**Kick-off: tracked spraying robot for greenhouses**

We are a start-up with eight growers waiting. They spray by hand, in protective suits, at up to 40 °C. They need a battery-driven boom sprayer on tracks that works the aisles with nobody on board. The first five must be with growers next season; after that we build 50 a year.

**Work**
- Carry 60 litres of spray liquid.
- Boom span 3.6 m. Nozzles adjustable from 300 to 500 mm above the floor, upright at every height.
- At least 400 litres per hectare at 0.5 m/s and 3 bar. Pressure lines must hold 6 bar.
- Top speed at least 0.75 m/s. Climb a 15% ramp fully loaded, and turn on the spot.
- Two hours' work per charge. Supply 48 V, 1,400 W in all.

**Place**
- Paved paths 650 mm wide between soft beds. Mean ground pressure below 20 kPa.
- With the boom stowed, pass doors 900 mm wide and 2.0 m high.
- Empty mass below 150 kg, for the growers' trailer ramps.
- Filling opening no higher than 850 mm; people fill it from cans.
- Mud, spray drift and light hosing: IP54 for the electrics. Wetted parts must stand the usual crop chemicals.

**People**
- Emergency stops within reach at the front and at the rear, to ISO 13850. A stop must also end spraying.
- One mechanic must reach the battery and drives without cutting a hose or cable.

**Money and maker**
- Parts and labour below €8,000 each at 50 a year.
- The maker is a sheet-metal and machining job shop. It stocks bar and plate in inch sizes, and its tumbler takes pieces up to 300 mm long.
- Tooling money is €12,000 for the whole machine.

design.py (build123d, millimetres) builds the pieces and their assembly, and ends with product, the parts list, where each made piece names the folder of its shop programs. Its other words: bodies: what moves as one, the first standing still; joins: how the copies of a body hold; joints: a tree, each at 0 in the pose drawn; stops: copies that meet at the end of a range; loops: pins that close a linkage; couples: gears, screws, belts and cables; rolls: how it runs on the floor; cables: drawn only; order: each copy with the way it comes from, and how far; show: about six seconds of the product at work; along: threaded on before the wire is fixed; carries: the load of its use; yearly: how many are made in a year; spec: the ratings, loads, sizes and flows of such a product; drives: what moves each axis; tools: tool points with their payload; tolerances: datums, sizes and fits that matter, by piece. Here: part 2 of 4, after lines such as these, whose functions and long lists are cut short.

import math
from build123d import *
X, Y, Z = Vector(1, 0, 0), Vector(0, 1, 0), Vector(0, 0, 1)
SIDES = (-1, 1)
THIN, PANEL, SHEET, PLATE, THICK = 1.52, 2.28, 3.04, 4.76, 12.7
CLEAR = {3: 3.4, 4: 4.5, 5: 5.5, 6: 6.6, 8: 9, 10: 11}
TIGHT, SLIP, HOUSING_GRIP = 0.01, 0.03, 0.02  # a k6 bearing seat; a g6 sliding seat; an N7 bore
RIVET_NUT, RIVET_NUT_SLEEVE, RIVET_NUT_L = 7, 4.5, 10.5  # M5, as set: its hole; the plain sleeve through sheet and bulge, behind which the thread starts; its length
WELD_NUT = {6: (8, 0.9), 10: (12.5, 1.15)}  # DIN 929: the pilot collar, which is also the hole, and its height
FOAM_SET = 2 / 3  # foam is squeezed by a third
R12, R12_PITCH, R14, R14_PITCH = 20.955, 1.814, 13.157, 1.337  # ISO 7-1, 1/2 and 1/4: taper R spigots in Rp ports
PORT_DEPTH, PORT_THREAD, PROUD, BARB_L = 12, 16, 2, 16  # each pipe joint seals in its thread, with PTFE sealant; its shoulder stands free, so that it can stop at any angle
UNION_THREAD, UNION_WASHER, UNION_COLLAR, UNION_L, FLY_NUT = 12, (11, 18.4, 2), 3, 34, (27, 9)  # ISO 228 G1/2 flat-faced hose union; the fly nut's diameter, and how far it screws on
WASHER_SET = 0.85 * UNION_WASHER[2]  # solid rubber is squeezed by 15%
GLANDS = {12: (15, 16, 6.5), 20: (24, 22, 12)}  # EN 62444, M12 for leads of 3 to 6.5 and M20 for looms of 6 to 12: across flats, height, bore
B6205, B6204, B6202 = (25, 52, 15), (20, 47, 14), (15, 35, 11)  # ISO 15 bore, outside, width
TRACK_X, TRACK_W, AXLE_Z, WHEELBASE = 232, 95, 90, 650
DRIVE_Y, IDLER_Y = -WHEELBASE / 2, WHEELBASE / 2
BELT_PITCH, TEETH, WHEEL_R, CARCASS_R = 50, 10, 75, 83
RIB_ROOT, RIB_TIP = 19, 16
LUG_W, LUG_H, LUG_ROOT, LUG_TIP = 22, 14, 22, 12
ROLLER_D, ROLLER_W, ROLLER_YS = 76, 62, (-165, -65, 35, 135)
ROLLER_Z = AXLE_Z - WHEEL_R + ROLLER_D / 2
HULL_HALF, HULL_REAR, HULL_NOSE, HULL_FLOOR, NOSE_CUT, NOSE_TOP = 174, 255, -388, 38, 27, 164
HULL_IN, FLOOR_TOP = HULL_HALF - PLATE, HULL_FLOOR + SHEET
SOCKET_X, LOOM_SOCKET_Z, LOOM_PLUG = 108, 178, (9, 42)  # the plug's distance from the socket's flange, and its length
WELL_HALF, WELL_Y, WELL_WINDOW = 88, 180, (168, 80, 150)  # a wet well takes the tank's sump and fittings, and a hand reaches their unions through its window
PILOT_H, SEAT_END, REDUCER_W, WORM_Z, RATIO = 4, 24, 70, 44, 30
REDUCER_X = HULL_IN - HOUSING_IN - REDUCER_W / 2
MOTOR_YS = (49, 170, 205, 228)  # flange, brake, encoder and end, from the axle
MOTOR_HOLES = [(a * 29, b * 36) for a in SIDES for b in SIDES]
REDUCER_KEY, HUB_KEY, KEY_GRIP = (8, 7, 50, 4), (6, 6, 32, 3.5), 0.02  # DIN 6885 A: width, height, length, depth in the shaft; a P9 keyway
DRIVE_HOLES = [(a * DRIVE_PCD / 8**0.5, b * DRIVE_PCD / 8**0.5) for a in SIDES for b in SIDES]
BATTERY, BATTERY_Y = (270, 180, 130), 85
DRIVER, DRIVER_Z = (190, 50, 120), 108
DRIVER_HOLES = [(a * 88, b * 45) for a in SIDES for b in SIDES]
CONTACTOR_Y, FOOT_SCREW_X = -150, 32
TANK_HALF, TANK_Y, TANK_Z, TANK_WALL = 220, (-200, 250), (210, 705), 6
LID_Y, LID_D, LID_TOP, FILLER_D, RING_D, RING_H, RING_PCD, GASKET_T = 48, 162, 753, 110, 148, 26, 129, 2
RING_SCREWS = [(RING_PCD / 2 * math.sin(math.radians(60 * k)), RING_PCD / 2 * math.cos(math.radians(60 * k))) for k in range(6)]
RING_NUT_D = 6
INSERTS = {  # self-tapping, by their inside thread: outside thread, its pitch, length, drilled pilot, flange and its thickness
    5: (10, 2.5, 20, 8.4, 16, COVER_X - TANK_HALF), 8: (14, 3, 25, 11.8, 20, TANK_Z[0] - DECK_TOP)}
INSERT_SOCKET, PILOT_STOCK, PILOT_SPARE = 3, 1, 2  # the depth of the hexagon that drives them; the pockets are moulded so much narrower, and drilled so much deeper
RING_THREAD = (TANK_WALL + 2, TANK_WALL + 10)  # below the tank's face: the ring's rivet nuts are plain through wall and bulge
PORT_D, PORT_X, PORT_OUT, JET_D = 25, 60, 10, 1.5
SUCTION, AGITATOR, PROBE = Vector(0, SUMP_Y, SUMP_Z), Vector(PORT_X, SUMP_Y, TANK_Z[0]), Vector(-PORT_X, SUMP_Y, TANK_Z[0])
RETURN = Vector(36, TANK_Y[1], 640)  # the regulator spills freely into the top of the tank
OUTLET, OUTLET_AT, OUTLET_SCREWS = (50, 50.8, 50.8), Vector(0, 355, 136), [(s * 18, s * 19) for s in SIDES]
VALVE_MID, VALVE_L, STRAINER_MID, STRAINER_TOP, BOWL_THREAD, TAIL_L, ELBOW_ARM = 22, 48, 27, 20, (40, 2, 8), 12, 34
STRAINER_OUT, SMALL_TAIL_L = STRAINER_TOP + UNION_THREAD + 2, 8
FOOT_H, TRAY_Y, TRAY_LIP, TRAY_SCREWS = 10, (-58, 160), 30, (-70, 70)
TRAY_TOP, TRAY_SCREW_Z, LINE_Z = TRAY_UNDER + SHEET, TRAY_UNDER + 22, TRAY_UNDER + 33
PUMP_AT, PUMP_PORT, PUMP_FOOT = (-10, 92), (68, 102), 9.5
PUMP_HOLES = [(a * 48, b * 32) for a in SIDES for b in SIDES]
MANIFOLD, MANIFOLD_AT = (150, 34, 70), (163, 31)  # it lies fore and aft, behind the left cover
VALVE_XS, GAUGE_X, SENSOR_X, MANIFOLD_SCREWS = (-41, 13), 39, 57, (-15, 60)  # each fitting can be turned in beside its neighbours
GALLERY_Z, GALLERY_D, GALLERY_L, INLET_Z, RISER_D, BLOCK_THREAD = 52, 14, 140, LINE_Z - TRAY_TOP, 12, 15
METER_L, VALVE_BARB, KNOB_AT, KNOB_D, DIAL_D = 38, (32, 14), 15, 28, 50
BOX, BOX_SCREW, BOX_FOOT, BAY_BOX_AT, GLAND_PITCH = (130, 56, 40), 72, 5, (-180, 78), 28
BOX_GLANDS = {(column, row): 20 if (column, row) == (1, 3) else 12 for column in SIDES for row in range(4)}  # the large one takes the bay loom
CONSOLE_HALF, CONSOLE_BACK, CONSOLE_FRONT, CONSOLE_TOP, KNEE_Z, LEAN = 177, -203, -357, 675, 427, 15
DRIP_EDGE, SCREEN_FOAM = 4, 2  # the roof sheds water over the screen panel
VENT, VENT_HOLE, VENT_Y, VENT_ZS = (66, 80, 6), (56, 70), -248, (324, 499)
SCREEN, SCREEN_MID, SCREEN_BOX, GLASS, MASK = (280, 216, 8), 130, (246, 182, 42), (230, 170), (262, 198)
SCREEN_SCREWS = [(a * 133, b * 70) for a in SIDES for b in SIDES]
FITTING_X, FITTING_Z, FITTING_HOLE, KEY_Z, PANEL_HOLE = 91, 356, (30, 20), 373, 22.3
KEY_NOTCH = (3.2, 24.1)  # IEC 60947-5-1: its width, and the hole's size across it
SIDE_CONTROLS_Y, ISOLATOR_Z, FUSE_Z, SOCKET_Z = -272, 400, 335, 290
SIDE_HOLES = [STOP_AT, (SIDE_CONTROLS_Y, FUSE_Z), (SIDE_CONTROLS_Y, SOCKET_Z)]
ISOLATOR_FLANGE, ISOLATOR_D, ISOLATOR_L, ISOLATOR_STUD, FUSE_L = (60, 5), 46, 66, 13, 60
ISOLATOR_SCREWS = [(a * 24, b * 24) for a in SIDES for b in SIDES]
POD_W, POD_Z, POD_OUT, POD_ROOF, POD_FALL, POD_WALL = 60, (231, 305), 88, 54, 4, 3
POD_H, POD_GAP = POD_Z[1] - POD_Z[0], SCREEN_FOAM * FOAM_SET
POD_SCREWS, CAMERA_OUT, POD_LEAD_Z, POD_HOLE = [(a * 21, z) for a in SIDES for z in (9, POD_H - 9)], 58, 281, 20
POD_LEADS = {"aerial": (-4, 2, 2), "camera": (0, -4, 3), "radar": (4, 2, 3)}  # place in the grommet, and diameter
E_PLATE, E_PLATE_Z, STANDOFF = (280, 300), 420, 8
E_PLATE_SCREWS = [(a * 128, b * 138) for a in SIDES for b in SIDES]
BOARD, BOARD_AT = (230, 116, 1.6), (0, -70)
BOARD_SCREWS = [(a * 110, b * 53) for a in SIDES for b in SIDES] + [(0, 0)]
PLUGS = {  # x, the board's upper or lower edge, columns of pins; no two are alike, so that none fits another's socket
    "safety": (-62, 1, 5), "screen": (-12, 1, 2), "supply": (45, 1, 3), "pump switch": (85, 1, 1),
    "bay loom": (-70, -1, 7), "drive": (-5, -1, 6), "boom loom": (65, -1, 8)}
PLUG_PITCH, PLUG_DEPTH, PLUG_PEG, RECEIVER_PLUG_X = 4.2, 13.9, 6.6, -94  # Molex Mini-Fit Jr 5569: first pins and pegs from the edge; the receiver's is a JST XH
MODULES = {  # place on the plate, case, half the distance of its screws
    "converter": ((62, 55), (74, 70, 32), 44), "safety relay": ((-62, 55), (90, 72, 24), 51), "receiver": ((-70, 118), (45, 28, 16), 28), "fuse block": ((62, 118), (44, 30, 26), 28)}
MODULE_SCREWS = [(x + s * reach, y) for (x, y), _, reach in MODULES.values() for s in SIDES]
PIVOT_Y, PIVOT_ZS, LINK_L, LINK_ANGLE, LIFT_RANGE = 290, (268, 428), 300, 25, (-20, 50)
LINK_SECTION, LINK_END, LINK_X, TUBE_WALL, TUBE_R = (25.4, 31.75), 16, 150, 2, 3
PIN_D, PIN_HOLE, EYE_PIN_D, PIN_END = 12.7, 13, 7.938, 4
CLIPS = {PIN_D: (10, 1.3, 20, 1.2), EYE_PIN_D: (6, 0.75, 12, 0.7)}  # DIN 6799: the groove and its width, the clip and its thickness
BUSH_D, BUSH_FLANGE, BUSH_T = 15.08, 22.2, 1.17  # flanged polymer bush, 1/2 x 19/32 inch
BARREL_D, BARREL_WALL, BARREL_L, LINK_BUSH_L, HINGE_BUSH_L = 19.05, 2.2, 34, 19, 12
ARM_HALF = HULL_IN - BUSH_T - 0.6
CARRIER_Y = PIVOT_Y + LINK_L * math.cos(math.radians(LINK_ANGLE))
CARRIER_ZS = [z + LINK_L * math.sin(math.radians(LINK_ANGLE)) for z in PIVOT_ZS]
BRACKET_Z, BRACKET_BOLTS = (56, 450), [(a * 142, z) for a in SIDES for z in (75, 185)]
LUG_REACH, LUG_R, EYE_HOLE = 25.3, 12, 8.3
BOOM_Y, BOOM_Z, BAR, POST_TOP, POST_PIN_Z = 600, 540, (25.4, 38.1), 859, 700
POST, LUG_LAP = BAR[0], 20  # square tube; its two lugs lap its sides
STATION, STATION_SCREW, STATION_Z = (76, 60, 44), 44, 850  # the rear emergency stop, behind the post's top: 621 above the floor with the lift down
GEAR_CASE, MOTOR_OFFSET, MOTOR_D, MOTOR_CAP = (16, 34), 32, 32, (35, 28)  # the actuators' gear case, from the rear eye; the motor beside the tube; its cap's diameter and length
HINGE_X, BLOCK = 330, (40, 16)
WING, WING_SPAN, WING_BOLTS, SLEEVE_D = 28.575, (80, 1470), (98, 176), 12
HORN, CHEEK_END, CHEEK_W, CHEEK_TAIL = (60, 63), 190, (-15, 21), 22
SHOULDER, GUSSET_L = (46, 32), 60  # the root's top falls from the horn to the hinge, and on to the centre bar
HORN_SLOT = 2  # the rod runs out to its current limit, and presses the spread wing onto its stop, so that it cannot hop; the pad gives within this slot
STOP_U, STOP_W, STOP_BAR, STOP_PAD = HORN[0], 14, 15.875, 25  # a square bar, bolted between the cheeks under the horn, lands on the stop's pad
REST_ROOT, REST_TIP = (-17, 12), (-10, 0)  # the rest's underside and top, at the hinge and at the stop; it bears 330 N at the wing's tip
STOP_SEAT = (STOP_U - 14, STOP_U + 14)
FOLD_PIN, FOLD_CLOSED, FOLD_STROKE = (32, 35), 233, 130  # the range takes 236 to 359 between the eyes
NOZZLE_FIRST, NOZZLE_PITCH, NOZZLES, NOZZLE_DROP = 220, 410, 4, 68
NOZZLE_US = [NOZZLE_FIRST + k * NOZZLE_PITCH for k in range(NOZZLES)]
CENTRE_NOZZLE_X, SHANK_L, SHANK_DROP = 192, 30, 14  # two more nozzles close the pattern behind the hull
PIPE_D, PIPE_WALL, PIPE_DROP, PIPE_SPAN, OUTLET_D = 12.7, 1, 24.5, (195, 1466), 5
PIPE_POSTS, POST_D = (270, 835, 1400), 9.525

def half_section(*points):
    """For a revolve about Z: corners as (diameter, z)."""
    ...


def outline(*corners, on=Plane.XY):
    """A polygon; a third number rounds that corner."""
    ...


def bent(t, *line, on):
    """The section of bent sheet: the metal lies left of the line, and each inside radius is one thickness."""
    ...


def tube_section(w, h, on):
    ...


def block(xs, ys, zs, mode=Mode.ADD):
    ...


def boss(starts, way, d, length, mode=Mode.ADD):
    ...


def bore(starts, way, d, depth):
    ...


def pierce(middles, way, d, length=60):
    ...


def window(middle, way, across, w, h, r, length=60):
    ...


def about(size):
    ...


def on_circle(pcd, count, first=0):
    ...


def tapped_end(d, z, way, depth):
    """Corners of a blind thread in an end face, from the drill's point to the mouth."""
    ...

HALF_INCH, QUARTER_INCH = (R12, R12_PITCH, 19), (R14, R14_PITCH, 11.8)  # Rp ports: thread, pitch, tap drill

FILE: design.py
def make_screen_gasket():
    with BuildPart() as p:
        with BuildSketch():
            RectangleRounded(*SCREEN[:2], 3)
            RectangleRounded(SCREEN_BOX[0] + 2, SCREEN_BOX[1] + 2, 2, mode=Mode.SUBTRACT)
        extrude(amount=SCREEN_FOAM)
        pierce(SCREEN_SCREWS, Z, 7.5)
    return p.part


POD_SLOPE = (Vector(0, POD_WALL - 1 - POD_ROOF, POD_H - POD_FALL - POD_WALL), Vector(0, POD_WALL - POD_OUT, 7))  # the inside of the front wall


def pod_opening(on):
    """In the pod's back and its gasket: it leaves a land of 6 all round, and a ring round each screw."""
    with BuildSketch(on) as sketch:
        with Locations((0, POD_H / 2)):
            RectangleRounded(POD_W - 12, POD_H - 32, 2)
            RectangleRounded(POD_W - 31, POD_H - 12, 2)
    return sketch.sketch


def make_sensor_pod():
    """y = 0 is the switch panel's face. The roof falls away from the gasket."""
    with BuildPart() as p:
        h, w, back = POD_H, POD_WALL, -POD_GAP
        extrude(outline((back, 0), (back, h), (-POD_ROOF, h - POD_FALL, 8), (-POD_OUT, 8, 4), (-POD_OUT, 0), on=Plane.YZ), POD_W / 2, both=True)
        fillet([e for e in p.edges().filter_by(Plane.YZ) if e.center().Y < back - 1 and e.center().Z > 1], 2)
        extrude(outline((back - w, w), (back - w, h - w), (POD_SLOPE[0].Y, POD_SLOPE[0].Z, 5), (POD_SLOPE[1].Y, POD_SLOPE[1].Z), (w - POD_OUT, w), on=Plane.YZ), POD_W / 2 - w, both=True, mode=Mode.SUBTRACT)
        extrude(pod_opening(Plane.XZ), w - back, mode=Mode.SUBTRACT)
        for x, z in POD_SCREWS:
            block((x - 6, x + 6), (-16, back), (z - 6, z + 6))
        boss([(x, 0, z) for x, z in POD_SCREWS], -Y, 7, POD_GAP)  # these bear on the panel, and set the gasket's squeeze
        bore([(x, 0, z) for x, z in POD_SCREWS], -Y, 2.8, 14)
        pierce([(0, -CAMERA_OUT, 0)], Z, 12.5, 10)  # the camera looks down
        bore([(s * (POD_W / 2 - 2 * w), 2 * w - POD_OUT, 0) for s in SIDES], Z, 2.5, w)  # drains
    return p.part


def make_pod_gasket():
    with BuildPart() as p:
        with BuildSketch():
            with Locations((0, POD_H / 2)):
                RectangleRounded(POD_W, POD_H, 2)
            add(pod_opening(Plane.XY), mode=Mode.SUBTRACT)
        extrude(amount=SCREEN_FOAM)
        pierce(POD_SCREWS, Z, 7.5)
    return p.part


def make_electronics_plate():
    with BuildPart() as p:
        with BuildSketch():
            RectangleRounded(*E_PLATE, 6)
        extrude(amount=SHEET)
        pierce(E_PLATE_SCREWS, Z, 5)
        pierce([(BOARD_AT[0] + x, BOARD_AT[1] + y) for x, y in BOARD_SCREWS], Z, 4.2)  # M3 clinch standoffs
        pierce(MODULE_SCREWS, Z, 3)
    return p.part


def make_control_board():
    with BuildPart() as p:
        Box(*BOARD, align=(Align.CENTER, Align.CENTER, Align.MIN))
        pierce(BOARD_SCREWS, Z, 3.2)
        for x, edge, columns in PLUGS.values():
            pierce([(x + s * PLUG_PITCH * (columns - 1) / 2, edge * (BOARD[1] / 2 - PLUG_PEG)) for s in (SIDES if columns > 2 else [0])], Z, 3)
    return p.part


# ---------------------------------------------------------------- lift
def make_lift_bracket():
    with BuildPart() as p:
        (low, top), tip = BRACKET_Z, PIVOT_Y + 20
        extrude(bent(PLATE, (-HULL_HALF, tip), (-HULL_HALF, HULL_REAR), (HULL_HALF, HULL_REAR), (HULL_HALF, tip), on=Plane.XY.offset(low)), top - low, dir=Z)
        fillet(p.edges().filter_by(Axis.X).group_by(Axis.Y)[-1], 18)
        pierce([(0, PIVOT_Y, z) for z in PIVOT_ZS], X, PIN_HOLE, 400)
        pierce([(x, HULL_REAR, z) for x, z in BRACKET_BOLTS], Y, CLEAR[8], 12)
        window((0, HULL_REAR, 167), Y, X, 256, 106, 16, 12)  # clears the tank's unions and the looms' plugs
        window((0, HULL_REAR, 80), Y, X, 220, 28, 12, 12)
        window((0, HULL_REAR, 390), Y, X, 250, 60, 20, 12)
    return p.part


def eye_lug(length):
    with BuildPart() as p:
        with BuildSketch():
            Circle(LUG_R)
            Rectangle(length, 2 * LUG_R, align=(Align.MIN, Align.CENTER))
            Circle(EYE_HOLE / 2, mode=Mode.SUBTRACT)
        extrude(amount=PLATE / 2, both=True)
    return p.part


def make_actuator_lug():
    return eye_lug(LUG_REACH)


def make_post_lug():
    return eye_lug(LUG_REACH + LUG_LAP)


def make_lift_link():
    with BuildPart() as p:
        extrude(tube_section(*LINK_SECTION, Plane.XZ.offset(LINK_END)), LINK_L + 2 * LINK_END, dir=Y)
        pierce([(0, 0), (0, LINK_L)], X, BARREL_D)
    return p.part


def make_torque_tube():
    with BuildPart() as p:
        Cylinder(BARREL_D / 2, 2 * ARM_HALF)
        pierce([(0, 0)], Z, BARREL_D - 2 * BARREL_WALL, 2 * ARM_HALF)
        for s in SIDES:
            bore([(0, 0, s * ARM_HALF)], Z * -s, BUSH_D, LINK_BUSH_L + 3)
    return p.part


def make_link_boss():
    with BuildPart() as p:
        revolve(half_section((BUSH_D, -0.5), (BUSH_D + 1, 0), (BARREL_D, 0), (BARREL_D, -BARREL_L), (BUSH_D, -BARREL_L)), Axis.Z)
    return p.part


def pin_section(d, grip):
    """A plain pin with a groove for a clip beyond each end of the grip."""
    (groove, w), h = CLIPS[d][:2], grip / 2
    half = [(d, h), (groove, h), (groove, h + w), (d, h + w), (d, h + w + PIN_END - 1), (d - 2, h + w + PIN_END), (0, h + w + PIN_END)]
    return half_section(*half, *[(a, -z) for a, z in half[::-1]])


LIFT_GRIP, HINGE_GRIP, EYE_GRIP = 2 * HULL_HALF + 1, WING + 2 * PLATE + 1, BAR[0] + 2 * PLATE + 1


def make_lift_pin():
    with BuildPart() as p:
        revolve(pin_section(PIN_D, LIFT_GRIP), Axis.Z)
    return p.part


def make_hinge_pin():
    with BuildPart() as p:
        revolve(pin_section(PIN_D, HINGE_GRIP), Axis.Z)
    return p.part


def make_eye_pin():  # at each actuator's rear eye
    with BuildPart() as p:
        revolve(pin_section(EYE_PIN_D, EYE_GRIP), Axis.Z)
    return p.part


def make_rod_pin():
    with BuildPart() as p:
        revolve(pin_section(EYE_PIN_D, HINGE_GRIP), Axis.Z)
    return p.part


def make_carrier_cheek():
    with BuildPart() as p:
        bar, rise = (BOOM_Y - CARRIER_Y, BOOM_Z - CARRIER_ZS[0]), PIVOT_ZS[1] - PIVOT_ZS[0]
        extrude(outline((-20, -20, 18), (20, -20, 18), (20, 90, 40), (bar[0] + 22, bar[1] - 25, 10), (bar[0] + 22, bar[1] + 28, 8), (18, bar[1] + 28, 6), (12, rise + 24, 8), (-20, rise + 24, 16)), PLATE / 2, both=True)
        pierce([(0, 0), (0, rise)], Z, PIN_HOLE)
        window(bar, Z, X, BAR[0] + 0.4, BAR[1] + 0.4, TUBE_R - 0.5)
    return p.part


def make_centre_bar():
    with BuildPart() as p:
        extrude(tube_section(*BAR, Plane.YZ), HINGE_X - BLOCK[0], both=True)
        bore([(0, 0, 0)], -Z, 6, BAR[1])  # vent and drain
        pierce([(s * CENTRE_NOZZLE_X, 0) for s in SIDES], Z, CLEAR[5])
    return p.part


def make_post():
    with BuildPart() as p:
        extrude(tube_section(POST, POST, Plane.XY), POST_TOP - BOOM_Z - BAR[1] / 2)
    return p.part


def make_hinge_block():
    """In one piece with the rest that carries the wing's stop, between the cheeks."""
    with BuildPart() as p:
        (back, front), (near, far) = BLOCK, STOP_SEAT
        extrude(outline((-back, SHOULDER[1]), (-back, -BAR[1] / 2), (0, REST_ROOT[0]), (near, REST_TIP[0]), (far, REST_TIP[0]),
                        (far, REST_TIP[1], 3), (near, REST_TIP[1]), (front, REST_ROOT[1], 6), (front, SHOULDER[1], 10), on=Plane.XZ), BAR[0] / 2, both=True)
        pierce([(0, 0)], Y, BUSH_D)
        pierce([(STOP_U, 0, REST_TIP[0])], Z, 8)
    return p.part


def make_hinge_gusset():
    """It ties the hinge block to the top of the centre bar, which the wing's weight pulls on."""
    with BuildPart() as p:
        back, foot = -BLOCK[0], BAR[1] / 2
        extrude(outline((back - GUSSET_L, foot), (back, foot), (back, SHOULDER[1]), (back - GUSSET_L, foot + PLATE)), PLATE / 2, both=True)
    return p.part


def make_fold_plate():
    with BuildPart() as p:
        half, top = FOLD_PIN[0] + LUG_R, FOLD_PIN[1] + LUG_R
        extrude(outline((-half, 0, 3), (half, 0, 3), (half, top, LUG_R - 0.5), (-half, top, LUG_R - 0.5)), PLATE / 2, both=True)
        pierce([(s * FOLD_PIN[0], FOLD_PIN[1]) for s in SIDES], Z, EYE_HOLE)
    return p.part


def make_station_plate():
    """Welded behind the post's top, it carries the stop station."""
    with BuildPart() as p:
        ear, low, high = STATION_SCREW + 9, -31, POST_TOP - STATION_Z
        extrude(outline((-ear, low, 6), (ear, low, 6), (ear, high, 6), (-ear, high, 6)), PLATE / 2, both=True)
        pierce([(s * STATION_SCREW, 0) for s in SIDES], Z, 5)
    return p.part


# ---------------------------------------------------------------- wings
CHEEK_BOLTS = [(STOP_U, STOP_W), *[(u, 0) for u in WING_BOLTS]]


def make_wing_cheek():
    with BuildPart() as p:
        (low, high), (u, w) = CHEEK_W, HORN
        extrude(outline((-CHEEK_TAIL, low, 14), (CHEEK_END, low, 3), (CHEEK_END, high - 12, 4), (CHEEK_END - 12, high, 4), (u + 20, high, 6), (u + 18, w + 14, 10), (u - 14, w + 14, 10),
                        (u - 18, SHOULDER[0], 6), (-CHEEK_TAIL, SHOULDER[1], 8)), PLATE / 2, both=True)
        pierce([(0, 0)], Z, PIN_HOLE)
        pierce(CHEEK_BOLTS, Z, EYE_HOLE)
        with BuildSketch():
            with Locations((u - HORN_SLOT / 2, w)):
                SlotCenterToCenter(HORN_SLOT, EYE_HOLE)
        extrude(amount=PLATE, both=True, mode=Mode.SUBTRACT)
    return p.part


def make_wing():
    with BuildPart() as p:
        extrude(tube_section(WING, WING, Plane.YZ.offset(WING_SPAN[0])), WING_SPAN[1] - WING_SPAN[0])
        pierce([(u, 0) for u in WING_BOLTS], Y, SLEEVE_D + 0.2)
        bore([(u, 0) for u in PIPE_POSTS], Z, 6, WING)
        bore([(u, 0) for u in PIPE_POSTS], -Z, 10.5, WING)
    return p.part


def make_crush_sleeve():
    with BuildPart() as p:
        Cylinder(SLEEVE_D / 2, WING)
        chamfer(p.edges().filter_by(GeomType.CIRCLE), 0.5)
        pierce([(0, 0)], Z, 8.3)
    return p.part


def make_stop_bar():
    with BuildPart() as p:
        Box(STOP_BAR, STOP_BAR, WING)
        pierce([(0, 0)], Z, EYE_HOLE)
    return p.part


def make_spray_pipe():
    with BuildPart() as p:
        boss([(PIPE_SPAN[0], 0)], X, PIPE_D, PIPE_SPAN[1] - PIPE_SPAN[0])
        bore([(PIPE_SPAN[0], 0)], X, PIPE_D - 2 * PIPE_WALL, PIPE_SPAN[1] - PIPE_SPAN[0])
        bore([(u, 0) for u in NOZZLE_US], -Z, OUTLET_D, PIPE_D)
    return p.part


POST_L = PIPE_DROP - PIPE_D / 2 + WING / 2 - TUBE_WALL


def make_pipe_post():
    with BuildPart() as p:
        revolve(half_section((0, 0), (POST_D - 1, 0), (POST_D, 0.5), (POST_D, POST_L - 0.5), (POST_D - 1, POST_L), *tapped_end(5, POST_L, -1, 11)[::-1]), Axis.Z)
    return p.part


PIPE_SPIGOT = PIPE_D - 2 * PIPE_WALL - 0.3


def make_pipe_inlet():  # for hose of 10 bore
    with BuildPart() as p:
        revolve(half_section((7, -5), (PIPE_SPIGOT - 1, -5), (PIPE_SPIGOT, -4.5), (PIPE_SPIGOT, 0), (PIPE_D, 0), (PIPE_D, 4), (10, 4), (10, 18), (11, 18), (9.5, 24), (7, 24)), Axis.Z)
    return p.part


def make_pipe_plug():
    with BuildPart() as p:
        revolve(half_section((0, -5), (PIPE_SPIGOT - 1, -5), (PIPE_SPIGOT, -4.5), (PIPE_SPIGOT, 0), (PIPE_D, 0), (PIPE_D, 2.5), (PIPE_D - 1, 3), (0, 3)), Axis.Z)
    return p.part


# ---------------------------------------------------------------- standard parts
def hexagon(af, z0, z1, mode=Mode.ADD):
    with BuildSketch(Plane.XY.offset(z0)) as sketch:
        RegularPolygon(af / 2, 6, major_radius=False)
    extrude(sketch.sketch, z1 - z0, mode=mode)


def make_cap_screw(d, length):  # ISO 4762
    head, key = {3: (5.5, 2.5), 4: (7, 3), 5: (8.5, 4), 6: (10, 5), 8: (13, 6), 10: (16, 8)}[d]
    with BuildPart() as p:
        revolve(half_section((0, -length), (d - 0.8, -length), (d, 0.4 - length), (d, 0), (head, 0), (head, 0.9 * d), (0.9 * head, d), (0, d)), Axis.Z)
        hexagon(key, 0.45 * d, d, Mode.SUBTRACT)
    return p.part


def make_button_screw(d, length):  # ISO 7380
    head, h, key = {4: (7.6, 2.2, 2.5), 5: (9.5, 2.75, 3), 6: (10.5, 3.3, 4), 8: (14, 4.4, 5), 10: (17.5, 5.5, 6)}[d]
    with BuildPart() as p:
        with BuildSketch(Plane.XZ):
            with BuildLine():
                Polyline((0.33 * d + 0.3, h), (0, h), (0, -length), (d / 2 - 0.4, -length), (d / 2, 0.4 - length), (d / 2, 0), (head / 2, 0), (head / 2, 0.15 * h))
                RadiusArc((0.33 * d + 0.3, h), (head / 2, 0.15 * h), 0.65 * head)
            make_face()
        revolve(axis=Axis.Z)
        hexagon(key, 0.4 * h, h, Mode.SUBTRACT)
    return p.part


def make_tapping_screw(d, length):
    with BuildPart() as p:
        revolve(half_section((0, -length), (0.2 * d, -length), (d, 0.8 * d - length), (d, 0), (1.9 * d, 0), (1.9 * d, 0.45 * d), (1.24 * d, 0.8 * d), (0, 0.8 * d)), Axis.Z)
    return p.part


def make_tension_screw():  # ISO 4017 M10 x 50
    with BuildPart() as p:
        hexagon(16, 0, 6.4)
        boss([(0, 0)], -Z, 10, 50)
    return p.part


def make_nut(d, af, h, collar=0):
    with BuildPart() as p:
        hexagon(af, 0, h)
        if collar:
            boss([(0, 0, h)], Z, af - 1, collar)
        pierce([(0, 0)], Z, d)
    return p.part


def make_weld_nut(d, af, h):  # DIN 929; its projections melt away in welding
    with BuildPart() as p:
        hexagon(af, 0, h)
        boss([(0, 0)], -Z, WELD_NUT[d][0] - 0.1, WELD_NUT[d][1])
        pierce([(0, 0)], Z, d)
    return p.part


def make_wing_stop():  # z = 0 is the top of its pad
    with BuildPart() as p:
        revolve(half_section((0, 0), (STOP_PAD, 0), (STOP_PAD, -3.5), (8, -3.5), (8, -23.5), (0, -23.5)), Axis.Z)
        hexagon(4, -23.5, -19, Mode.SUBTRACT)
    return p.part


def make_stud(d):  # self-clinching; z = 0 is its flush head
    with BuildPart() as p:
        revolve(half_section((0, 0), (d, 0), (d, 15.4), (d - 1.2, 16), (0, 16)), Axis.Z)
    return p.part


def make_ring(inside, outside, h):
    with BuildPart() as p:
        revolve(half_section((inside, 0), (outside, 0), (outside, h), (inside, h)), Axis.Z)
    return p.part


def make_bearing(sizes):
    """Inner and outer ring."""
    d, outside, w = sizes
    split = d + 0.32 * (outside - d)
    return make_ring(d, split, w), make_ring(split + 0.6, outside, w)


def make_e_clip(pin):  # DIN 6799
    groove, _, outside, t = CLIPS[pin]
    with BuildPart() as p:
        add(make_ring(groove, outside, t))
        block((0, outside), about(0.85 * groove), (0, t), Mode.SUBTRACT)
    return p.part


def make_key(w, h, length, _):
    with BuildPart() as p:
        with BuildSketch(Plane((0, 0, 0), x_dir=Z, z_dir=X)):
            SlotOverall(length - 0.2, w)
        extrude(amount=h)
    return p.part


def make_bush(length):
    with BuildPart() as p:
        revolve(half_section((PIN_D + 0.15, -length), (BUSH_D - 0.6, -length), (BUSH_D + 0.04, 1 - length), (BUSH_D + 0.04, 0), (BUSH_FLANGE, 0), (BUSH_FLANGE, BUSH_T), (PIN_D + 0.15, BUSH_T)), Axis.Z)
    return p.part


def make_grommet(hole, inside, lip, t=SHEET):
    with BuildPart() as p:
        h = t / 2
        revolve(half_section((inside, -h - 3), (hole - 2, -h - 3), (hole + 1.4, -h), (hole, -h), (hole, h), (hole + lip, h), (hole + lip, h + 2), (inside, h + 2)), Axis.Z)
    return p.part


def make_pod_grommet():  # its slits open to take the finished leads, and the hole squeezes them shut; they are left out
    with BuildPart() as p:
        add(make_grommet(POD_HOLE, 0, 5, PANEL))
        for x, y, d in POD_LEADS.values():
            pierce([(x, -y)], Z, d)
    return p.part


def make_ring_insert():
    """A closed-end rivet nut with a sealing flange, above the liquid; z = 0 is the tank's face."""
    # Setting swells its sleeve behind the wall; it is drawn straight
    with BuildPart() as p:
        start, end = RING_THREAD
        revolve(half_section((4.8, GASKET_T), (9, GASKET_T), (9, 0), (RING_NUT_D, 0), (RING_NUT_D, -end - 2), (0, -end - 2), (0, -end), (4, -end), (4, -start), (4.8, -start)), Axis.Z)
    return p.part


def make_rivet_nut():  # its flush head and its bulge are left out
    with BuildPart() as p:
        add(make_ring(5, RIVET_NUT, RIVET_NUT_L))
        bore([(0, 0)], Z, 5.8, RIVET_NUT_SLEEVE)
    return p.part


def make_tapping_insert(d):  # +Z points into the tank
    outside, pitch, length, pilot, flange, t = INSERTS[d]
    with BuildPart() as p:
        revolve(half_section((d, -t), (flange, -t), (flange, 0), (outside, 0), (outside, length - pitch), (pilot - 0.4, length), (d, length)), Axis.Z)
        hexagon(d + 0.1, -t, INSERT_SOCKET - t, Mode.SUBTRACT)
    return p.part


def make_tank_boss():
    """Spin-welded into the wall, and flush with its inside."""
    with BuildPart() as p:
        core, floor = HALF_INCH[2], PORT_OUT - PORT_DEPTH
        revolve(half_section((core, -TANK_WALL), (PORT_D, -TANK_WALL), (PORT_D, 0), (32, 0), (32, 4), (30, 5), (30, PORT_OUT), (R12, PORT_OUT), (R12, floor), (core, floor)), Axis.Z)
    return p.part


def make_foot():
    with BuildPart() as p:
        revolve(half_section((0, 0), (20, 0), (16.8, -FOOT_H), (0, -FOOT_H)), Axis.Z)
    return p.part


def make_tube_cap(w, h):  # its soft fins are drawn as one skin, pressed back by the tube
    with BuildPart() as p:
        with BuildSketch():
            RectangleRounded(w, h, TUBE_R)
        extrude(amount=3)
        with BuildSketch():
            RectangleRounded(w - 2 * TUBE_WALL + 0.06, h - 2 * TUBE_WALL + 0.06, TUBE_R - TUBE_WALL + 0.2)
            RectangleRounded(w - 8, h - 8, 1, mode=Mode.SUBTRACT)
        extrude(amount=-10)
    return p.part


# ---------------------------------------------------------------- bought units
def make_track():
    """The moulded belt about the two axles: ribs outside, drive lugs inside."""
    cord = BELT_PITCH * TEETH / (2 * math.pi)
    half_lap = WHEELBASE + math.pi * cord

    def along(s):
        turn, s = 180 * (s // half_lap), s % half_lap
        spot = Pos(DRIVE_Y + s, 0) * Rot(0, 0, -90) if s < WHEELBASE else Pos(IDLER_Y, 0) * Rot(0, 0, math.degrees((s - WHEELBASE) / cord) - 90)
        return Rot(0, 0, turn) * spot

    lugs = round(2 * half_lap / BELT_PITCH)
    with BuildPart() as p:
        with BuildSketch(Plane.YZ):
            SlotCenterToCenter(WHEELBASE, 2 * CARCASS_R)
            with Locations([along(k * BELT_PITCH / 2) for k in range(2 * lugs)]):
                Polygon((CARCASS_R - 1, -RIB_ROOT / 2), (AXLE_Z, -RIB_TIP / 2), (AXLE_Z, RIB_TIP / 2), (CARCASS_R - 1, RIB_ROOT / 2), align=None)
            SlotCenterToCenter(WHEELBASE, 2 * WHEEL_R, mode=Mode.SUBTRACT)
        extrude(amount=TRACK_W / 2, both=True)
        with BuildSketch(Plane.YZ):
            with Locations([along(k * BELT_PITCH) for k in range(lugs)]):
                Polygon((WHEEL_R - LUG_H, -LUG_TIP / 2), (WHEEL_R + 0.5, -LUG_ROOT / 2), (WHEEL_R + 0.5, LUG_ROOT / 2), (WHEEL_R - LUG_H, LUG_TIP / 2), align=None)
        extrude(amount=LUG_W / 2, both=True)
    return p.part

# The gearmotor's parts: the output along X
def make_reducer_case():
    with BuildPart() as p:
        w = REDUCER_W / 2
        extrude(outline((-30, -46), (47, -46, 8), (47, 78), (-30, 78), (-47, 60), (-47, -29), on=Plane.YZ), w, both=True)
        block(about(REDUCER_W), (37, MOTOR_YS[0]), (WORM_Z - 42, WORM_Z + 42))  # motor flange
        bore([(a, MOTOR_YS[0], WORM_Z + b) for a, b in MOTOR_HOLES], -Y, 6, 14)
        boss([(-w - PILOT_H, 0)], X, B6205[1] - 2 * SLIP, REDUCER_W + 2 * PILOT_H)
        pierce([(0, 0)], X, 35.4, 100)
        for s in SIDES:
            bore([(s * w, 0)], X * s, 44, PILOT_H)
            bore([(s * w, a, b) for a, b in DRIVE_HOLES], X * -s, 8, 14)
        pierce([(0, 0)], X, 72, 24.4)
        bore([(0, -38, WORM_Z)], Y, 20.6, 90)
    return p.part


def make_worm_wheel():
    with BuildPart() as p:
        boss([(-REDUCER_W / 2, 0)], X, 35, REDUCER_W)
        boss([(-12, 0)], X, 2 * WORM_Z - 20.2, 24)
        pierce([(0, 0)], X, B6205[0], 100)
        block(about(REDUCER_W), about(REDUCER_KEY[0]), (-B6205[0] / 2 - 3.3, 0), Mode.SUBTRACT)
    return p.part


def make_motor_stator():
    with BuildPart() as p:
        front, rear = MOTOR_YS[:2]
        block(about(88), (front, front + 12), about(88))
        fillet(p.edges().filter_by(Axis.Y), 10)
        boss([(0, front)], Y, 80, rear - front)
        pierce([(a, front, b) for a, b in MOTOR_HOLES], Y, CLEAR[6], 30)
        block(about(30), (rear - 45, rear - 10), (34, 56))  # terminal box
        bore([(0, front)], Y, 12.4, 20)
        bore([(0, front + 16)], Y, 46, rear - front - 28)
        bore([(0, rear - 12)], Y, 12.4, 12)
    return p.part


def make_worm():
    with BuildPart() as p:
        boss([(0, -37.7)], Y, 20, MOTOR_YS[0] + 37.4)
        bore([(0, 20)], Y, 12, 30)
        block(about(8), (20, MOTOR_YS[0] - 0.3), (4.5, 7))  # drives on the motor shaft's flat
    return p.part


def make_motor_rotor():
    with BuildPart() as p:
        boss([(0, MOTOR_YS[0] + 16.3)], Y, 44, MOTOR_YS[1] - MOTOR_YS[0] - 28.6)
        boss([(0, 22)], Y, 12, MOTOR_YS[3] - 28)
        block(about(12), (22, MOTOR_YS[0]), (4.5, 7), Mode.SUBTRACT)
    return p.part


def make_motor_brake():
    with BuildPart() as p:
        boss([(0, MOTOR_YS[1])], Y, 78, MOTOR_YS[2] - MOTOR_YS[1])
        bore([(0, MOTOR_YS[1])], Y, 12.4, 40)
    return p.part


def make_motor_encoder():
    with BuildPart() as p:
        boss([(0, MOTOR_YS[2])], Y, 50, MOTOR_YS[3] - MOTOR_YS[2])
        bore([(0, MOTOR_YS[2])], Y, 12.4, 19)
    return p.part


def make_battery():
    with BuildPart() as p:
        Box(*BATTERY, align=(Align.CENTER, Align.CENTER, Align.MIN))
        fillet(p.edges(), 4)
        block(about(30), (-BATTERY[1] / 2 + 50, -BATTERY[1] / 2 + 75), (BATTERY[2], BATTERY[2] + 20))  # keyed two-pole socket
    return p.part


def make_motor_driver():  # on the bulkhead, toward -Y
    with BuildPart() as p:
        w, deep, h = DRIVER
        block(about(w), (-5, 0), about(h))
        block(about(w - 30), (8 - deep, 0), about(h))
        block(about(w - 40), (-deep, 0), (h / 2 - 30, h / 2))  # sealed sockets
        pierce([(x, 0, z) for x, z in DRIVER_HOLES], Y, CLEAR[5], 12)
    return p.part


def footed(size, screw, hole, t=4):
    """A case on a foot with two holes along X."""
    with BuildPart() as p:
        Box(*size, align=(Align.CENTER, Align.CENTER, Align.MIN))
        fillet(p.edges().filter_by(Axis.Z), 4)
        block(about(2 * screw + 12), about(14), (0, t))
        pierce([(s * screw, 0) for s in SIDES], Z, CLEAR[hole], 20)
    return p.part


def make_contactor():
    with BuildPart() as p:
        add(footed((48, 48, 58), FOOT_SCREW_X, 5))
        boss([(s * 13, 0, 58) for s in SIDES], Z, 8, 10)
    return p.part


def module(name):
    return footed(*MODULES[name][1:], 3)


def make_converter():
    with BuildPart() as p:
        add(module("converter"))
        for k in range(-3, 4):
            block((9 * k - 2.5, 9 * k + 2.5), about(70), (24, 32), Mode.SUBTRACT)
    return p.part


def make_gland(size):
    af, height, inside = GLANDS[size]
    with BuildPart() as p:
        hexagon(af, 0, 3)
        revolve(half_section((0, 0), (size, 0), (size, height - 5), (inside + 3, height), (0, height)), Axis.Z)
        hexagon(af, 6, height - 5)
        bore([(0, 0)], Z, inside, height)
    return p.part


def box_gland(column, row):
    """The columns are -1 and 1, the rows 0 to 3 from the front."""
    return Pos((row - 1.5) * GLAND_PITCH, -column * GLAND_PITCH / 2, BOX[2])


def make_junction_box():
    glands = [box_gland(*spot) * make_gland(size) for spot, size in BOX_GLANDS.items()]
    with BuildPart() as p:
        add(footed(BOX, BOX_SCREW, 5, BOX_FOOT))
        add(glands)
    return p.part


STATION_GLANDS = [((0, STATION[1] / 2, 22), Y, 20), ((24, STATION[1] / 2, 34), Y, 12), *[((s * 24, STATION[1] / 2, 14), Y, 12) for s in SIDES]]  # loom, lift and folds, all from below


def make_stop_station():
    glands = [Plane(start, x_dir=Z, z_dir=way) * make_gland(size) for start, way, size in STATION_GLANDS]
    with BuildPart() as p:
        add(footed(STATION, STATION_SCREW, 5, BOX_FOOT))
        add(glands)
    return p.part


MUSHROOM = ((30, 0), (30, 8), (20, 8), (20, 16), (40, 16), (40, 22), (28, 27), (0, 28))


def make_stop_head():
    with BuildPart() as p:
        revolve(half_section((0, 0), *MUSHROOM), Axis.Z)
    return p.part


def make_filler_ring():
    with BuildPart() as p:
        revolve(half_section((FILLER_D, 0), (RING_D, 0), (RING_D, RING_H), (FILLER_D + 8, RING_H), (FILLER_D + 8, RING_H - 2), (FILLER_D, RING_H - 2)), Axis.Z)
        pierce(RING_SCREWS, Z, 4.6)
        bore([(x, y, 9) for x, y in RING_SCREWS], Z, 9, RING_H)
    return p.part


def make_filler_basket():
    with BuildPart() as p:
        d = FILLER_D - 1
        revolve(half_section((0, -90), (d - 14, -90), (d, -2), (d + 8, -2), (d + 8, 0), (d - 3, 0), (d - 17, -88.5), (0, -88.5)), Axis.Z)
        pierce([(0, 0, -90), *[(x, y, -90) for x, y in on_circle(58, 6)]], Z, 22, 6)  # mesh windows
    return p.part


def make_lid():
    """z = 0 is the filler ring's top."""
    with BuildPart() as p:
        top, skirt = LID_TOP - TANK_Z[1] - GASKET_T - RING_H, 3 - RING_H
        revolve(half_section((RING_D, skirt), (LID_D - 2, skirt), (LID_D - 2, top - 12), (LID_D - 10, top - 3), (LID_D - 22, top), (LID_D - 56, top), (LID_D - 64, 5), (0, 5), (0, 0), (RING_D, 0)), Axis.Z)
        boss([(x, y, skirt) for x, y in on_circle(LID_D - 5, 24)], Z, 6, top - 13 - skirt)  # grip ribs
        block(about(LID_D - 54), about(16), (4, top - 2))
        pierce([(0, 25)], Z, 2, 20)  # vent
    return p.part


# The pipe fittings screw in toward -Z, and their origin is the mouth of the port that takes them
def spigot(d=R12):
    boss([(0, 0, PROUD)], -Z, d, PROUD + PORT_DEPTH - 1)


def make_elbow(reach, arm):
    """Its arm points along +X: a hose barb, or a union's thread."""
    with BuildPart() as p:
        spigot()
        boss([(0, 0, PROUD)], Z, 24, reach + 12 - PROUD)
        boss([(0, 0, reach)], X, arm, ELBOW_ARM)
        bore([(0, 0, 1 - PORT_DEPTH)], Z, 11, reach + PORT_DEPTH + 4)
        bore([(0, 0, reach)], X, 10, ELBOW_ARM)
    return p.part


def make_agitator():
    """An elbow whose stem ends in a jet that sweeps the tank's floor."""
    with BuildPart() as p:
        add(make_elbow(AGITATOR_DROP, R12))
        boss([(0, 0, 1 - PORT_DEPTH)], -Z, 16, 20)
        bore([(0, 0, 1 - PORT_DEPTH)], -Z, 11, 17)
        bore([(0, 0, -24)], -X, JET_D, 10)
    return p.part


# A union's parts: z = 0 is the flat face that it seals on. With the nut run back, the two halves slide apart sideways
def make_union_tail(barb, inside):
    with BuildPart() as p:
        collar, top, neck = UNION_WASHER[1], WASHER_SET + UNION_COLLAR, UNION_L - BARB_L
        revolve(half_section((inside, WASHER_SET), (collar, WASHER_SET), (collar, top), (13, top), (13, neck), (barb - 1, neck), (barb, neck + 6), (barb - 1, UNION_L), (inside, UNION_L)), Axis.Z)
    return p.part


def make_fly_nut():
    with BuildPart() as p:
        (d, on), lip = FLY_NUT, WASHER_SET + UNION_COLLAR
        revolve(half_section((R12, -on), (d, -on), (d, lip + 2), (d - 2, lip + 3), (13.6, lip + 3), (13.6, lip), (UNION_WASHER[1] + 0.2, lip), (UNION_WASHER[1] + 0.2, 1), (R12, 1)), Axis.Z)
        boss([(x, y, -on) for x, y in on_circle(d - 1, 8)], Z, 3, on + lip + 1)  # grip ribs
    return p.part


PROBE_L, PROBE_SOCKET, PROBE_PLUG = 24, 10, (22, 42)  # the angled plug's drop and reach


def make_level_probe():
    with BuildPart() as p:
        spigot()
        hexagon(24, PROUD, PROBE_L)
        boss([(0, 0)], -Z, 12, 28)
        boss([(0, 0, PROBE_L)], Z, 12, PROBE_SOCKET)
    return p.part


def make_probe_plug():  # z = 0 is the end of the probe's socket; the lead leaves along +X
    with BuildPart() as p:
        drop, reach = PROBE_PLUG
        revolve(half_section((12, -8), (15, -8), (15, 6), (13, 6), (13, drop + 6), (0, drop + 6), (0, 0), (12, 0)), Axis.Z)
        boss([(0, 0, drop)], X, 10, reach)
    return p.part


def make_valve_body():  # its stem points along +X
    with BuildPart() as p:
        spigot()
        boss([(0, 0, PROUD)], Z, 30, VALVE_L - PROUD)
        boss([(0, 0, VALVE_MID)], X, 22, 20)
        pierce([(0, 0)], Z, 10, 2 * VALVE_L)
        bore([(0, 0, VALVE_L)], -Z, R12, PORT_DEPTH)
        bore([(-9, 0, VALVE_MID)], X, 17, 18.2)
        bore([(0, 0, VALVE_MID)], X, 10.1, 20)
    return p.part


def make_valve_plug():
    with BuildPart() as p:
        boss([(0, 0, -9)], Z, 16.9, 18)
        boss([(0, 0, 9)], Z, 10, 13)
        block(about(10), about(40), (20.2, 30))
        pierce([(0, 0)], Y, 10)
    return p.part


BOWL_SEAT = 14


def make_strainer():
    """The head: its outlet points along +X, and the bowl hangs opposite."""
    with BuildPart() as p:
        d, _, length = BOWL_THREAD
        spigot()
        boss([(0, 0, PROUD)], Z, 26, STRAINER_MID - PROUD)
        boss([(-BOWL_SEAT, 0, STRAINER_MID)], X, 44, BOWL_SEAT + STRAINER_TOP)
        boss([(-BOWL_SEAT, 0, STRAINER_MID)], -X, d, length)
        boss([(STRAINER_TOP, 0, STRAINER_MID)], X, R12, STRAINER_OUT - STRAINER_TOP)
        bore([(0, 0, 1 - PORT_DEPTH)], Z, 10, PORT_DEPTH + STRAINER_MID - 9)
        bore([(0, 0, STRAINER_MID - 12.5)], -X, 10, BOWL_SEAT + length)
        pierce([(0, 0, STRAINER_MID)], X, 10, 2 * STRAINER_OUT)
    return p.part


def make_strainer_bowl():  # z = 0 is its rim; the mesh cartridge that comes out with it is left out
    with BuildPart() as p:
        d, _, length = BOWL_THREAD
        revolve(half_section((d, 0), (46, 0), (46, -12), (42, -14), (40, -48), (34, -52), (0, -52), (0, -49), (34, -47), (36, -length - 1), (d, -length - 1)), Axis.Z)
        boss([(x, y, -12) for x, y in on_circle(45, 12)], Z, 3, 11)  # grip ribs
    return p.part


def make_hose_tail(port, af, length, barb, inside):
    with BuildPart() as p:
        spigot(port)
        hexagon(af, PROUD, length)
        boss([(0, 0, length)], Z, barb, BARB_L)
        pierce([(0, 0)], Z, inside, 2 * (length + BARB_L))
    return p.part


def make_flow_meter():
    with BuildPart() as p:
        spigot()
        boss([(0, 0, PROUD)], Z, 32, METER_L - PROUD)
        block(about(18), (12, 24), (6, 26))  # Hall pick-up
        pierce([(0, 0)], Z, 10, 2 * METER_L)
        bore([(0, 0, METER_L)], -Z, R12, PORT_DEPTH)
    return p.part


def make_pump():
    with BuildPart() as p:
        axis, (reach, y), z = 50, PUMP_PORT, LINE_Z - TRAY_TOP
        block(about(112), about(80), (0, PUMP_FOOT))
        boss([(0, -70, axis)], Y, 76, 130)  # motor
        block(about(40), about(80), (0, axis))
        boss([(0, 60, axis)], Y, 90, 64)  # wobble plate housing and valve head
        block(about(30), (95, 122), (axis, axis + 58))  # pressure switch
        boss([(-46, y, z)], X, 26, 92)
        boss([(-reach, y, z)], X, 13, 2 * reach)
        pierce([(0, y, z)], X, 10, 2 * reach)
        pierce(PUMP_HOLES, Z, CLEAR[5], 24)
    return p.part


def make_section_valve():
    with BuildPart() as p:
        reach, z = VALVE_BARB
        spigot()
        boss([(0, 0, PROUD)], Z, 32, 24)
        boss([(0, 0, PROUD + 24)], Z, 28, 38)  # coil
        boss([(0, 0, z)], Y, 11, reach)
        bore([(0, 0, -PORT_DEPTH)], Z, 9, PORT_DEPTH + z + 4)
        bore([(0, 0, z)], Y, 8, reach)
    return p.part


def make_pressure_gauge():
    with BuildPart() as p:
        spigot(R14)
        hexagon(14, PROUD, 12)
        boss([(0, 0, 12)], Z, DIAL_D, 24)
    return p.part


SENSOR_L = 38


def make_pressure_sensor():
    with BuildPart() as p:
        spigot(R14)
        hexagon(19, PROUD, 10)
        boss([(0, 0, 10)], Z, 18, SENSOR_L - 10)
    return p.part


def make_regulator():  # its knob points along +X
    with BuildPart() as p:
        spigot()
        boss([(0, 0, PROUD)], Z, 30, 26)
        boss([(0, 0, KNOB_AT)], X, 20, 62)
        boss([(62, 0, KNOB_AT)], X, KNOB_D, 14)
        boss([(0, 0, KNOB_AT)], -X, 13, VALVE_BARB[0])
        bore([(0, 0, -PORT_DEPTH)], Z, 10, PORT_DEPTH + KNOB_AT + 4)
        bore([(0, 0, KNOB_AT)], -X, 10, VALVE_BARB[0])
    return p.part


def make_screen():
    """z = 0 is the back of the bezel."""
    with BuildPart() as p:
        with BuildSketch():
            RectangleRounded(*SCREEN[:2], 3)
        extrude(amount=SCREEN[2])
        chamfer(p.edges().group_by(Axis.Z)[-1], 1)
        block(about(SCREEN_BOX[0]), about(SCREEN_BOX[1]), (-SCREEN_BOX[2], 0))
        block(about(MASK[0]), about(MASK[1]), (SCREEN[2] - 2, SCREEN[2]), Mode.SUBTRACT)
        boss(SCREEN_SCREWS, -Z, 7, SCREEN_FOAM * FOAM_SET)  # these bear on the panel, and set the gasket's squeeze
        pierce(SCREEN_SCREWS, Z, 4, 13)
    return p.part


def make_screen_frame():
    with BuildPart() as p:
        block(about(MASK[0]), about(MASK[1]), (SCREEN[2] - 2, SCREEN[2] - 0.3))
        block(about(GLASS[0]), about(GLASS[1]), (0, SCREEN[2]), Mode.SUBTRACT)
    return p.part


def make_screen_glass():
    with BuildPart() as p:
        block(about(GLASS[0] - 2.4), about(GLASS[1] - 2.4), (SCREEN[2] - 2, SCREEN[2] - 0.8))
    return p.part


def make_snap_fitting(rocker):
    with BuildPart() as p:
        w, h = FITTING_HOLE[0] - 0.6, FITTING_HOLE[1] - 0.6
        block(about(w + 4), about(h + 4), (0, 2))
        block(about(w), about(h), (-22, 0))
        for s in SIDES:
            extrude(outline((s * w / 2, -PANEL), (s * (w / 2 + 0.8), -PANEL), (s * w / 2, -10), on=Plane.XZ), 4, both=True)
        if rocker:
            extrude(outline((-12, 2), (12, 2), (12, 6), (0, 3), on=Plane.XZ), 7, both=True)
        else:
            block(about(24), about(13), (1.4, 2), Mode.SUBTRACT)
    return p.part


def make_vent():  # z = 0 is the wall's outside
    with BuildPart() as p:
        w, h = VENT_HOLE[0] - 0.6, VENT_HOLE[1] - 0.6
        with BuildSketch():
            RectangleRounded(*VENT[:2], 4)
        extrude(amount=VENT[2])
        chamfer(p.edges().group_by(Axis.Z)[-1], 1.5)
        with BuildSketch():
            RectangleRounded(w, h, 1)
        extrude(amount=-8)  # holds the filter mat
        for s in SIDES:
            extrude(outline((s * w / 2, -THIN), (s * (w / 2 + 0.8), -THIN), (s * w / 2, -7), on=Plane.XZ), 8, both=True)
        for y in range(-27, 28, 9):  # louvres, open downward
            extrude(outline((y - 4, VENT[2]), (y, VENT[2]), (y + 6, 0), (y + 6, -8), (y + 2, -8), (y + 2, 0), on=Plane.YZ), w / 2 - 4, both=True, mode=Mode.SUBTRACT)
    return p.part


def panel_device(behind, *head):
    """A head with a sealing ring on an M22 x 1 barrel, and a lug for the hole's notch."""
    with BuildPart() as p:
        revolve(half_section((0, -behind), (20, -behind), (20, -14), (22, -14), (22, 0), *head), Axis.Z)
        block(about(KEY_NOTCH[0] - 0.3), (0, KEY_NOTCH[1] - PANEL_HOLE / 2 - 0.3), (-1.4, 0))
    return p.part


def make_key_switch():
    with BuildPart() as p:
        add(panel_device(36, (28, 0), (26, 4), (0, 4)))
        block(about(2), about(9), (1, 4), Mode.SUBTRACT)
    return p.part


def make_stop_button():
    return panel_device(36, *MUSHROOM)


def make_isolator():
    with BuildPart() as p:
        side, t = ISOLATOR_FLANGE
        with BuildSketch():
            RectangleRounded(side, side, 6)
        extrude(amount=t)
        boss([(0, 0, t)], Z, 40, 8)
        block(about(10), about(44), (t + 8, 28))
        boss([(0, 0)], -Z, ISOLATOR_D, ISOLATOR_L - 16)
        boss([(s * ISOLATOR_STUD, 0) for s in SIDES], -Z, 8, ISOLATOR_L)
        pierce(ISOLATOR_SCREWS, Z, CLEAR[4])
    return p.part


def make_fuse_holder():  # one terminal at its end, one on its side
    return panel_device(FUSE_L, (30, 0), (30, 4), (26, 4), (26, 18), (0, 18))


SOCKET_L = 22


def make_loom_socket():  # it goes in from inside the hull, on its finished lead
    return panel_device(24, (30, 0), (30, 3), (22, 3), (22, SOCKET_L), (0, SOCKET_L))


def make_loom_plug():
    with BuildPart() as p:
        revolve(half_section((22, 0), (27, 0), (27, 20), (22, 24), (16, LOOM_PLUG[1]), (0, LOOM_PLUG[1]), (0, 15.2), (20.2, 15.2), (20.2, 5.2), (22, 5.2)), Axis.Z)
    return p.part


def make_charge_socket():
    return panel_device(28, (30, 0), (30, 3), (24, 3), (24, 14), (0, 14))


def make_aerial():  # z = 0 is its sticky face
    with BuildPart() as p:
        Box(40, 12, 1.2, align=(Align.CENTER, Align.CENTER, Align.MIN))
    return p.part


RADAR = (28, 24, 5)


def make_radar():  # z = 0 is its face, which looks ahead through the pod's wall
    with BuildPart() as p:
        Box(*RADAR, align=(Align.CENTER, Align.CENTER, Align.MIN))
    return p.part


def make_camera():  # z = 0 is the inside of the pod's floor
    with BuildPart() as p:
        revolve(half_section((0, -10), (8, -10), (8, -11), (12, -11), (12, 0), (22, 0), (22, 18), (0, 18)), Axis.Z)
    return p.part


# An actuator's parts: the rear eye at the origin, the stroke along X, the pins along Y
def make_actuator_tube(closed, roll=0):
    """With its gear case, which reaches toward +Z, or is rolled so far about the tube."""
    with BuildPart() as p:
        (near, far), r, big = GEAR_CASE, 14.5, MOTOR_CAP[0] / 2
        lean = math.asin((big - r) / MOTOR_OFFSET)
        flank = [(r * math.cos(lean), -r * math.sin(lean)), (big * math.cos(lean), MOTOR_OFFSET - big * math.sin(lean))]
        with BuildSketch(Plane((near, 0, 0), x_dir=Y.rotate(Axis.X, roll), z_dir=X)):
            Circle(r)
            with Locations((0, MOTOR_OFFSET)):
                Circle(big)
            Polygon(*flank, *[(-a, b) for a, b in flank[::-1]], align=None)
        extrude(amount=far - near)
        boss([(0, -12.4)], Y, 20, 24.8)
        boss([(0, 0)], X, 18, near)
        boss([(far, 0)], X, 26, closed - 22 - far)
        bore([(far, 0)], X, 18.2, closed)
        pierce([(0, 0)], Y, 8.2)
    return p.part


def make_actuator_motor(length):  # z = 0 is its flange
    with BuildPart() as p:
        boss([(0, 0)], Z, MOTOR_D, length)
    return p.part


def make_motor_cap():  # over the brushes and the potentiometer
    with BuildPart() as p:
        boss([(0, 0)], Z, *MOTOR_CAP)
        fillet(p.edges().group_by(Axis.Z)[-1], 6)
    return p.part


def make_actuator_rod(closed):
    """The rod's eye is the origin."""
    with BuildPart() as p:
        boss([(0, 0)], -X, 18, closed - GEAR_CASE[1] - 1)
        boss([(0, -14)], Y, 20, 28)
        pierce([(0, 0)], Y, 8.2)
    return p.part


NOZZLE_EAR = 12.5


def nozzle_cap(valve_way, valve_l):
    """Stem, check valve, bayonet cap and flat-fan tip; z = 0 is level with the spray pipes. The cap indexes the tip's slot, and so the fan, along X."""
    tip = PIPE_DROP - NOZZLE_DROP
    revolve(half_section((0, 0), (16, 0), (16, -25), (23, -25), (23, -36), (18, -39), (10, -39), (9, tip), (0, tip)), Axis.Z)
    boss([(0, 0, -18)], valve_way, 15, valve_l)
    block(about(12), about(2), (tip, tip + 2), Mode.SUBTRACT)


def make_nozzle():
    """On a saddle; the pipe lies along X."""
    with BuildPart() as p:
        boss([(-9, 0)], X, 20, 18)
        nozzle_cap(X, 19)
        block(about(10), about(2 * NOZZLE_EAR + 9), (-11, 0))
        block(about(40), about(40), (-0.5, 12), Mode.SUBTRACT)
        pierce([(0, 0)], X, PIPE_D)
        pierce([(0, s * NOZZLE_EAR) for s in SIDES], Z, 3, 24)
        bore([(0, 0)], -Z, OUTLET_D, 40)
        bore([(0, 0)], -Z, 1.5, 50)
    return p.part


CENTRE_SEAT, CENTRE_THREAD, SADDLE = PIPE_DROP - BAR[1] / 2, 13, (22, 3, 10)  # the saddle's length, and its lips' thickness and height


def make_left_centre_nozzle():
    """Its saddle straddles the centre bar, and keeps the fan across the row. The section's hose comes to the union at its rear, and goes on to the wing from the shank."""
    with BuildPart() as p:
        (length, t, lip), gap = SADDLE, BAR[0] + 0.3
        nozzle_cap(-Y, 19)
        block(about(length), about(gap + 2 * t), (CENTRE_SEAT - 5, CENTRE_SEAT + lip))
        block(about(length), about(gap), (CENTRE_SEAT, CENTRE_SEAT + lip), Mode.SUBTRACT)
        boss([(0, 0, CENTRE_SEAT)], -Z, length, CENTRE_SEAT + 25)
        boss([(0, 0, -SHANK_DROP)], X, 10, SHANK_L)
        boss([(0, 0, -SHANK_DROP)], Y, R12, SHANK_L)
        for way in (X, Y):
            bore([(0, 0, -SHANK_DROP)], way, 7, SHANK_L)
        bore([(0, 0, 3 - SHANK_DROP)], -Z, OUTLET_D, 28)
        bore([(0, 0, -SHANK_DROP)], -Z, 1.5, 50)
        bore([(0, 0, CENTRE_SEAT)], -Z, 5, CENTRE_THREAD)
    return p.part


def make_right_centre_nozzle():
    with BuildPart() as p:
        add(make_left_centre_nozzle())
        mirror(about=Plane.YZ, mode=Mode.REPLACE)
    return p.part


def make_nozzle_clamp():
    with BuildPart() as p:
        boss([(-9, 0)], X, 18, 18)
        block(about(10), about(2 * NOZZLE_EAR + 9), (0, 4))
        block(about(40), about(40), (-12, 0.5), Mode.SUBTRACT)
        pierce([(0, 0)], X, PIPE_D)
        pierce([(0, s * NOZZLE_EAR) for s in SIDES], Z, CLEAR[3], 24)
    return p.part


# ---------------------------------------------------------------- places
def at(point, way, across=None):
    """A place whose +Z is way, and whose +X is across."""
    return Location(Plane(point, x_dir=across, z_dir=way))


def sideways(x, y=0, z=0):
    """For a plate whose outline is drawn in (y, z)."""
    return at((x, y, z), X, Y)


def facing(y, z=0):
    """For a plate whose outline is drawn in (x, z), and that faces the front."""
    return at((0, y, z), -Y, X)


def up(z):
    return Pos(0, 0, z)


def down(z):
    return Pos(0, 0, z) * Rot(180, 0, 0)


DRIVES = [at((s * HULL_IN, DRIVE_Y, AXLE_Z), X * s, -Z) for s in SIDES]
SPROCKETS = [at((s * TRACK_X, DRIVE_Y, AXLE_Z), X * s, -Z) for s in SIDES]
REDUCERS = [Pos(s * REDUCER_X, DRIVE_Y, AXLE_Z) for s in SIDES]
MOTORS = [place * up(WORM_Z) for place in REDUCERS]
ROLLERS = [at((s * TRACK_X, y, ROLLER_Z), X * s) for s in SIDES for y in ROLLER_YS]
IDLERS = [at((s * TRACK_X, IDLER_Y, AXLE_Z), X * s) for s in SIDES]
RING = Pos(0, LID_Y, TANK_Z[1] + GASKET_T)
TANK_PORTS = [*[at(port, -Z, Y) for port in (SUCTION, AGITATOR, PROBE)], at(RETURN, Y)]
SUCTION_DROP, AGITATOR_DROP = SUCTION.Z - PORT_OUT - OUTLET_AT.Z, AGITATOR.Z - PORT_OUT - WELL_WINDOW[2]
PROBE_END = TANK_PORTS[2] * up(PORT_OUT + PROBE_L + PROBE_SOCKET)
COCKS = [at(OUTLET_AT + X * (s * OUTLET[0] / 2), X * s, Y) for s in SIDES]  # the shut-off valve, drawn open, and the drain cock, drawn shut
STRAINER, SPOUT = (at(cock.position + X * (s * VALVE_L), X * s, Z * -s) for s, cock in zip(SIDES, COCKS))
BOWL = Pos((STRAINER * Pos(-BOWL_SEAT, 0, STRAINER_MID)).position)
BLOCK_AT = Pos(*MANIFOLD_AT, TRAY_TOP) * Rot(0, 0, 90)
METERS = [BLOCK_AT * Pos(x, 0, MANIFOLD[2]) for x in VALVE_XS]
SENSOR = BLOCK_AT * Pos(SENSOR_X, 0, MANIFOLD[2])
REGULATOR = BLOCK_AT * at((-MANIFOLD[0] / 2, 0, GALLERY_Z), -X, -Y)
TAILS = [BLOCK_AT * at((VALVE_XS[0], MANIFOLD[1] / 2, INLET_Z), Y), at(OUTLET_AT - Y * (OUTLET[1] / 2), -Y), TANK_PORTS[3] * up(PORT_OUT)]
BRANCH = BLOCK_AT * at((GAUGE_X, MANIFOLD[1] / 2, GALLERY_Z), Y)
PUMP = Pos(*PUMP_AT, TRAY_TOP) * Rot(0, 0, 180)
SLOPE = Pos(0, CONSOLE_FRONT, KNEE_Z) * Rot(90 - LEAN, 0, 0)
SLOPE_OUT = (-Y).rotate(Axis.X, -LEAN)
FRONT = facing(CONSOLE_FRONT)
SCREEN_SEAT = SLOPE * Pos(0, SCREEN_MID, PANEL)
DISPLAY = SCREEN_SEAT * up(SCREEN_FOAM * FOAM_SET)
POD = Pos(0, CONSOLE_FRONT - PANEL, POD_Z[0])
E_AT = facing(CONSOLE_BACK - STANDOFF, E_PLATE_Z)
CONTROLS = [at((CONSOLE_HALF, *hole), X, Y) for hole in SIDE_HOLES] + [FRONT * Pos(0, KEY_Z, PANEL)]
ISOLATOR = at((CONSOLE_HALF, SIDE_CONTROLS_Y, ISOLATOR_Z), X, Y)
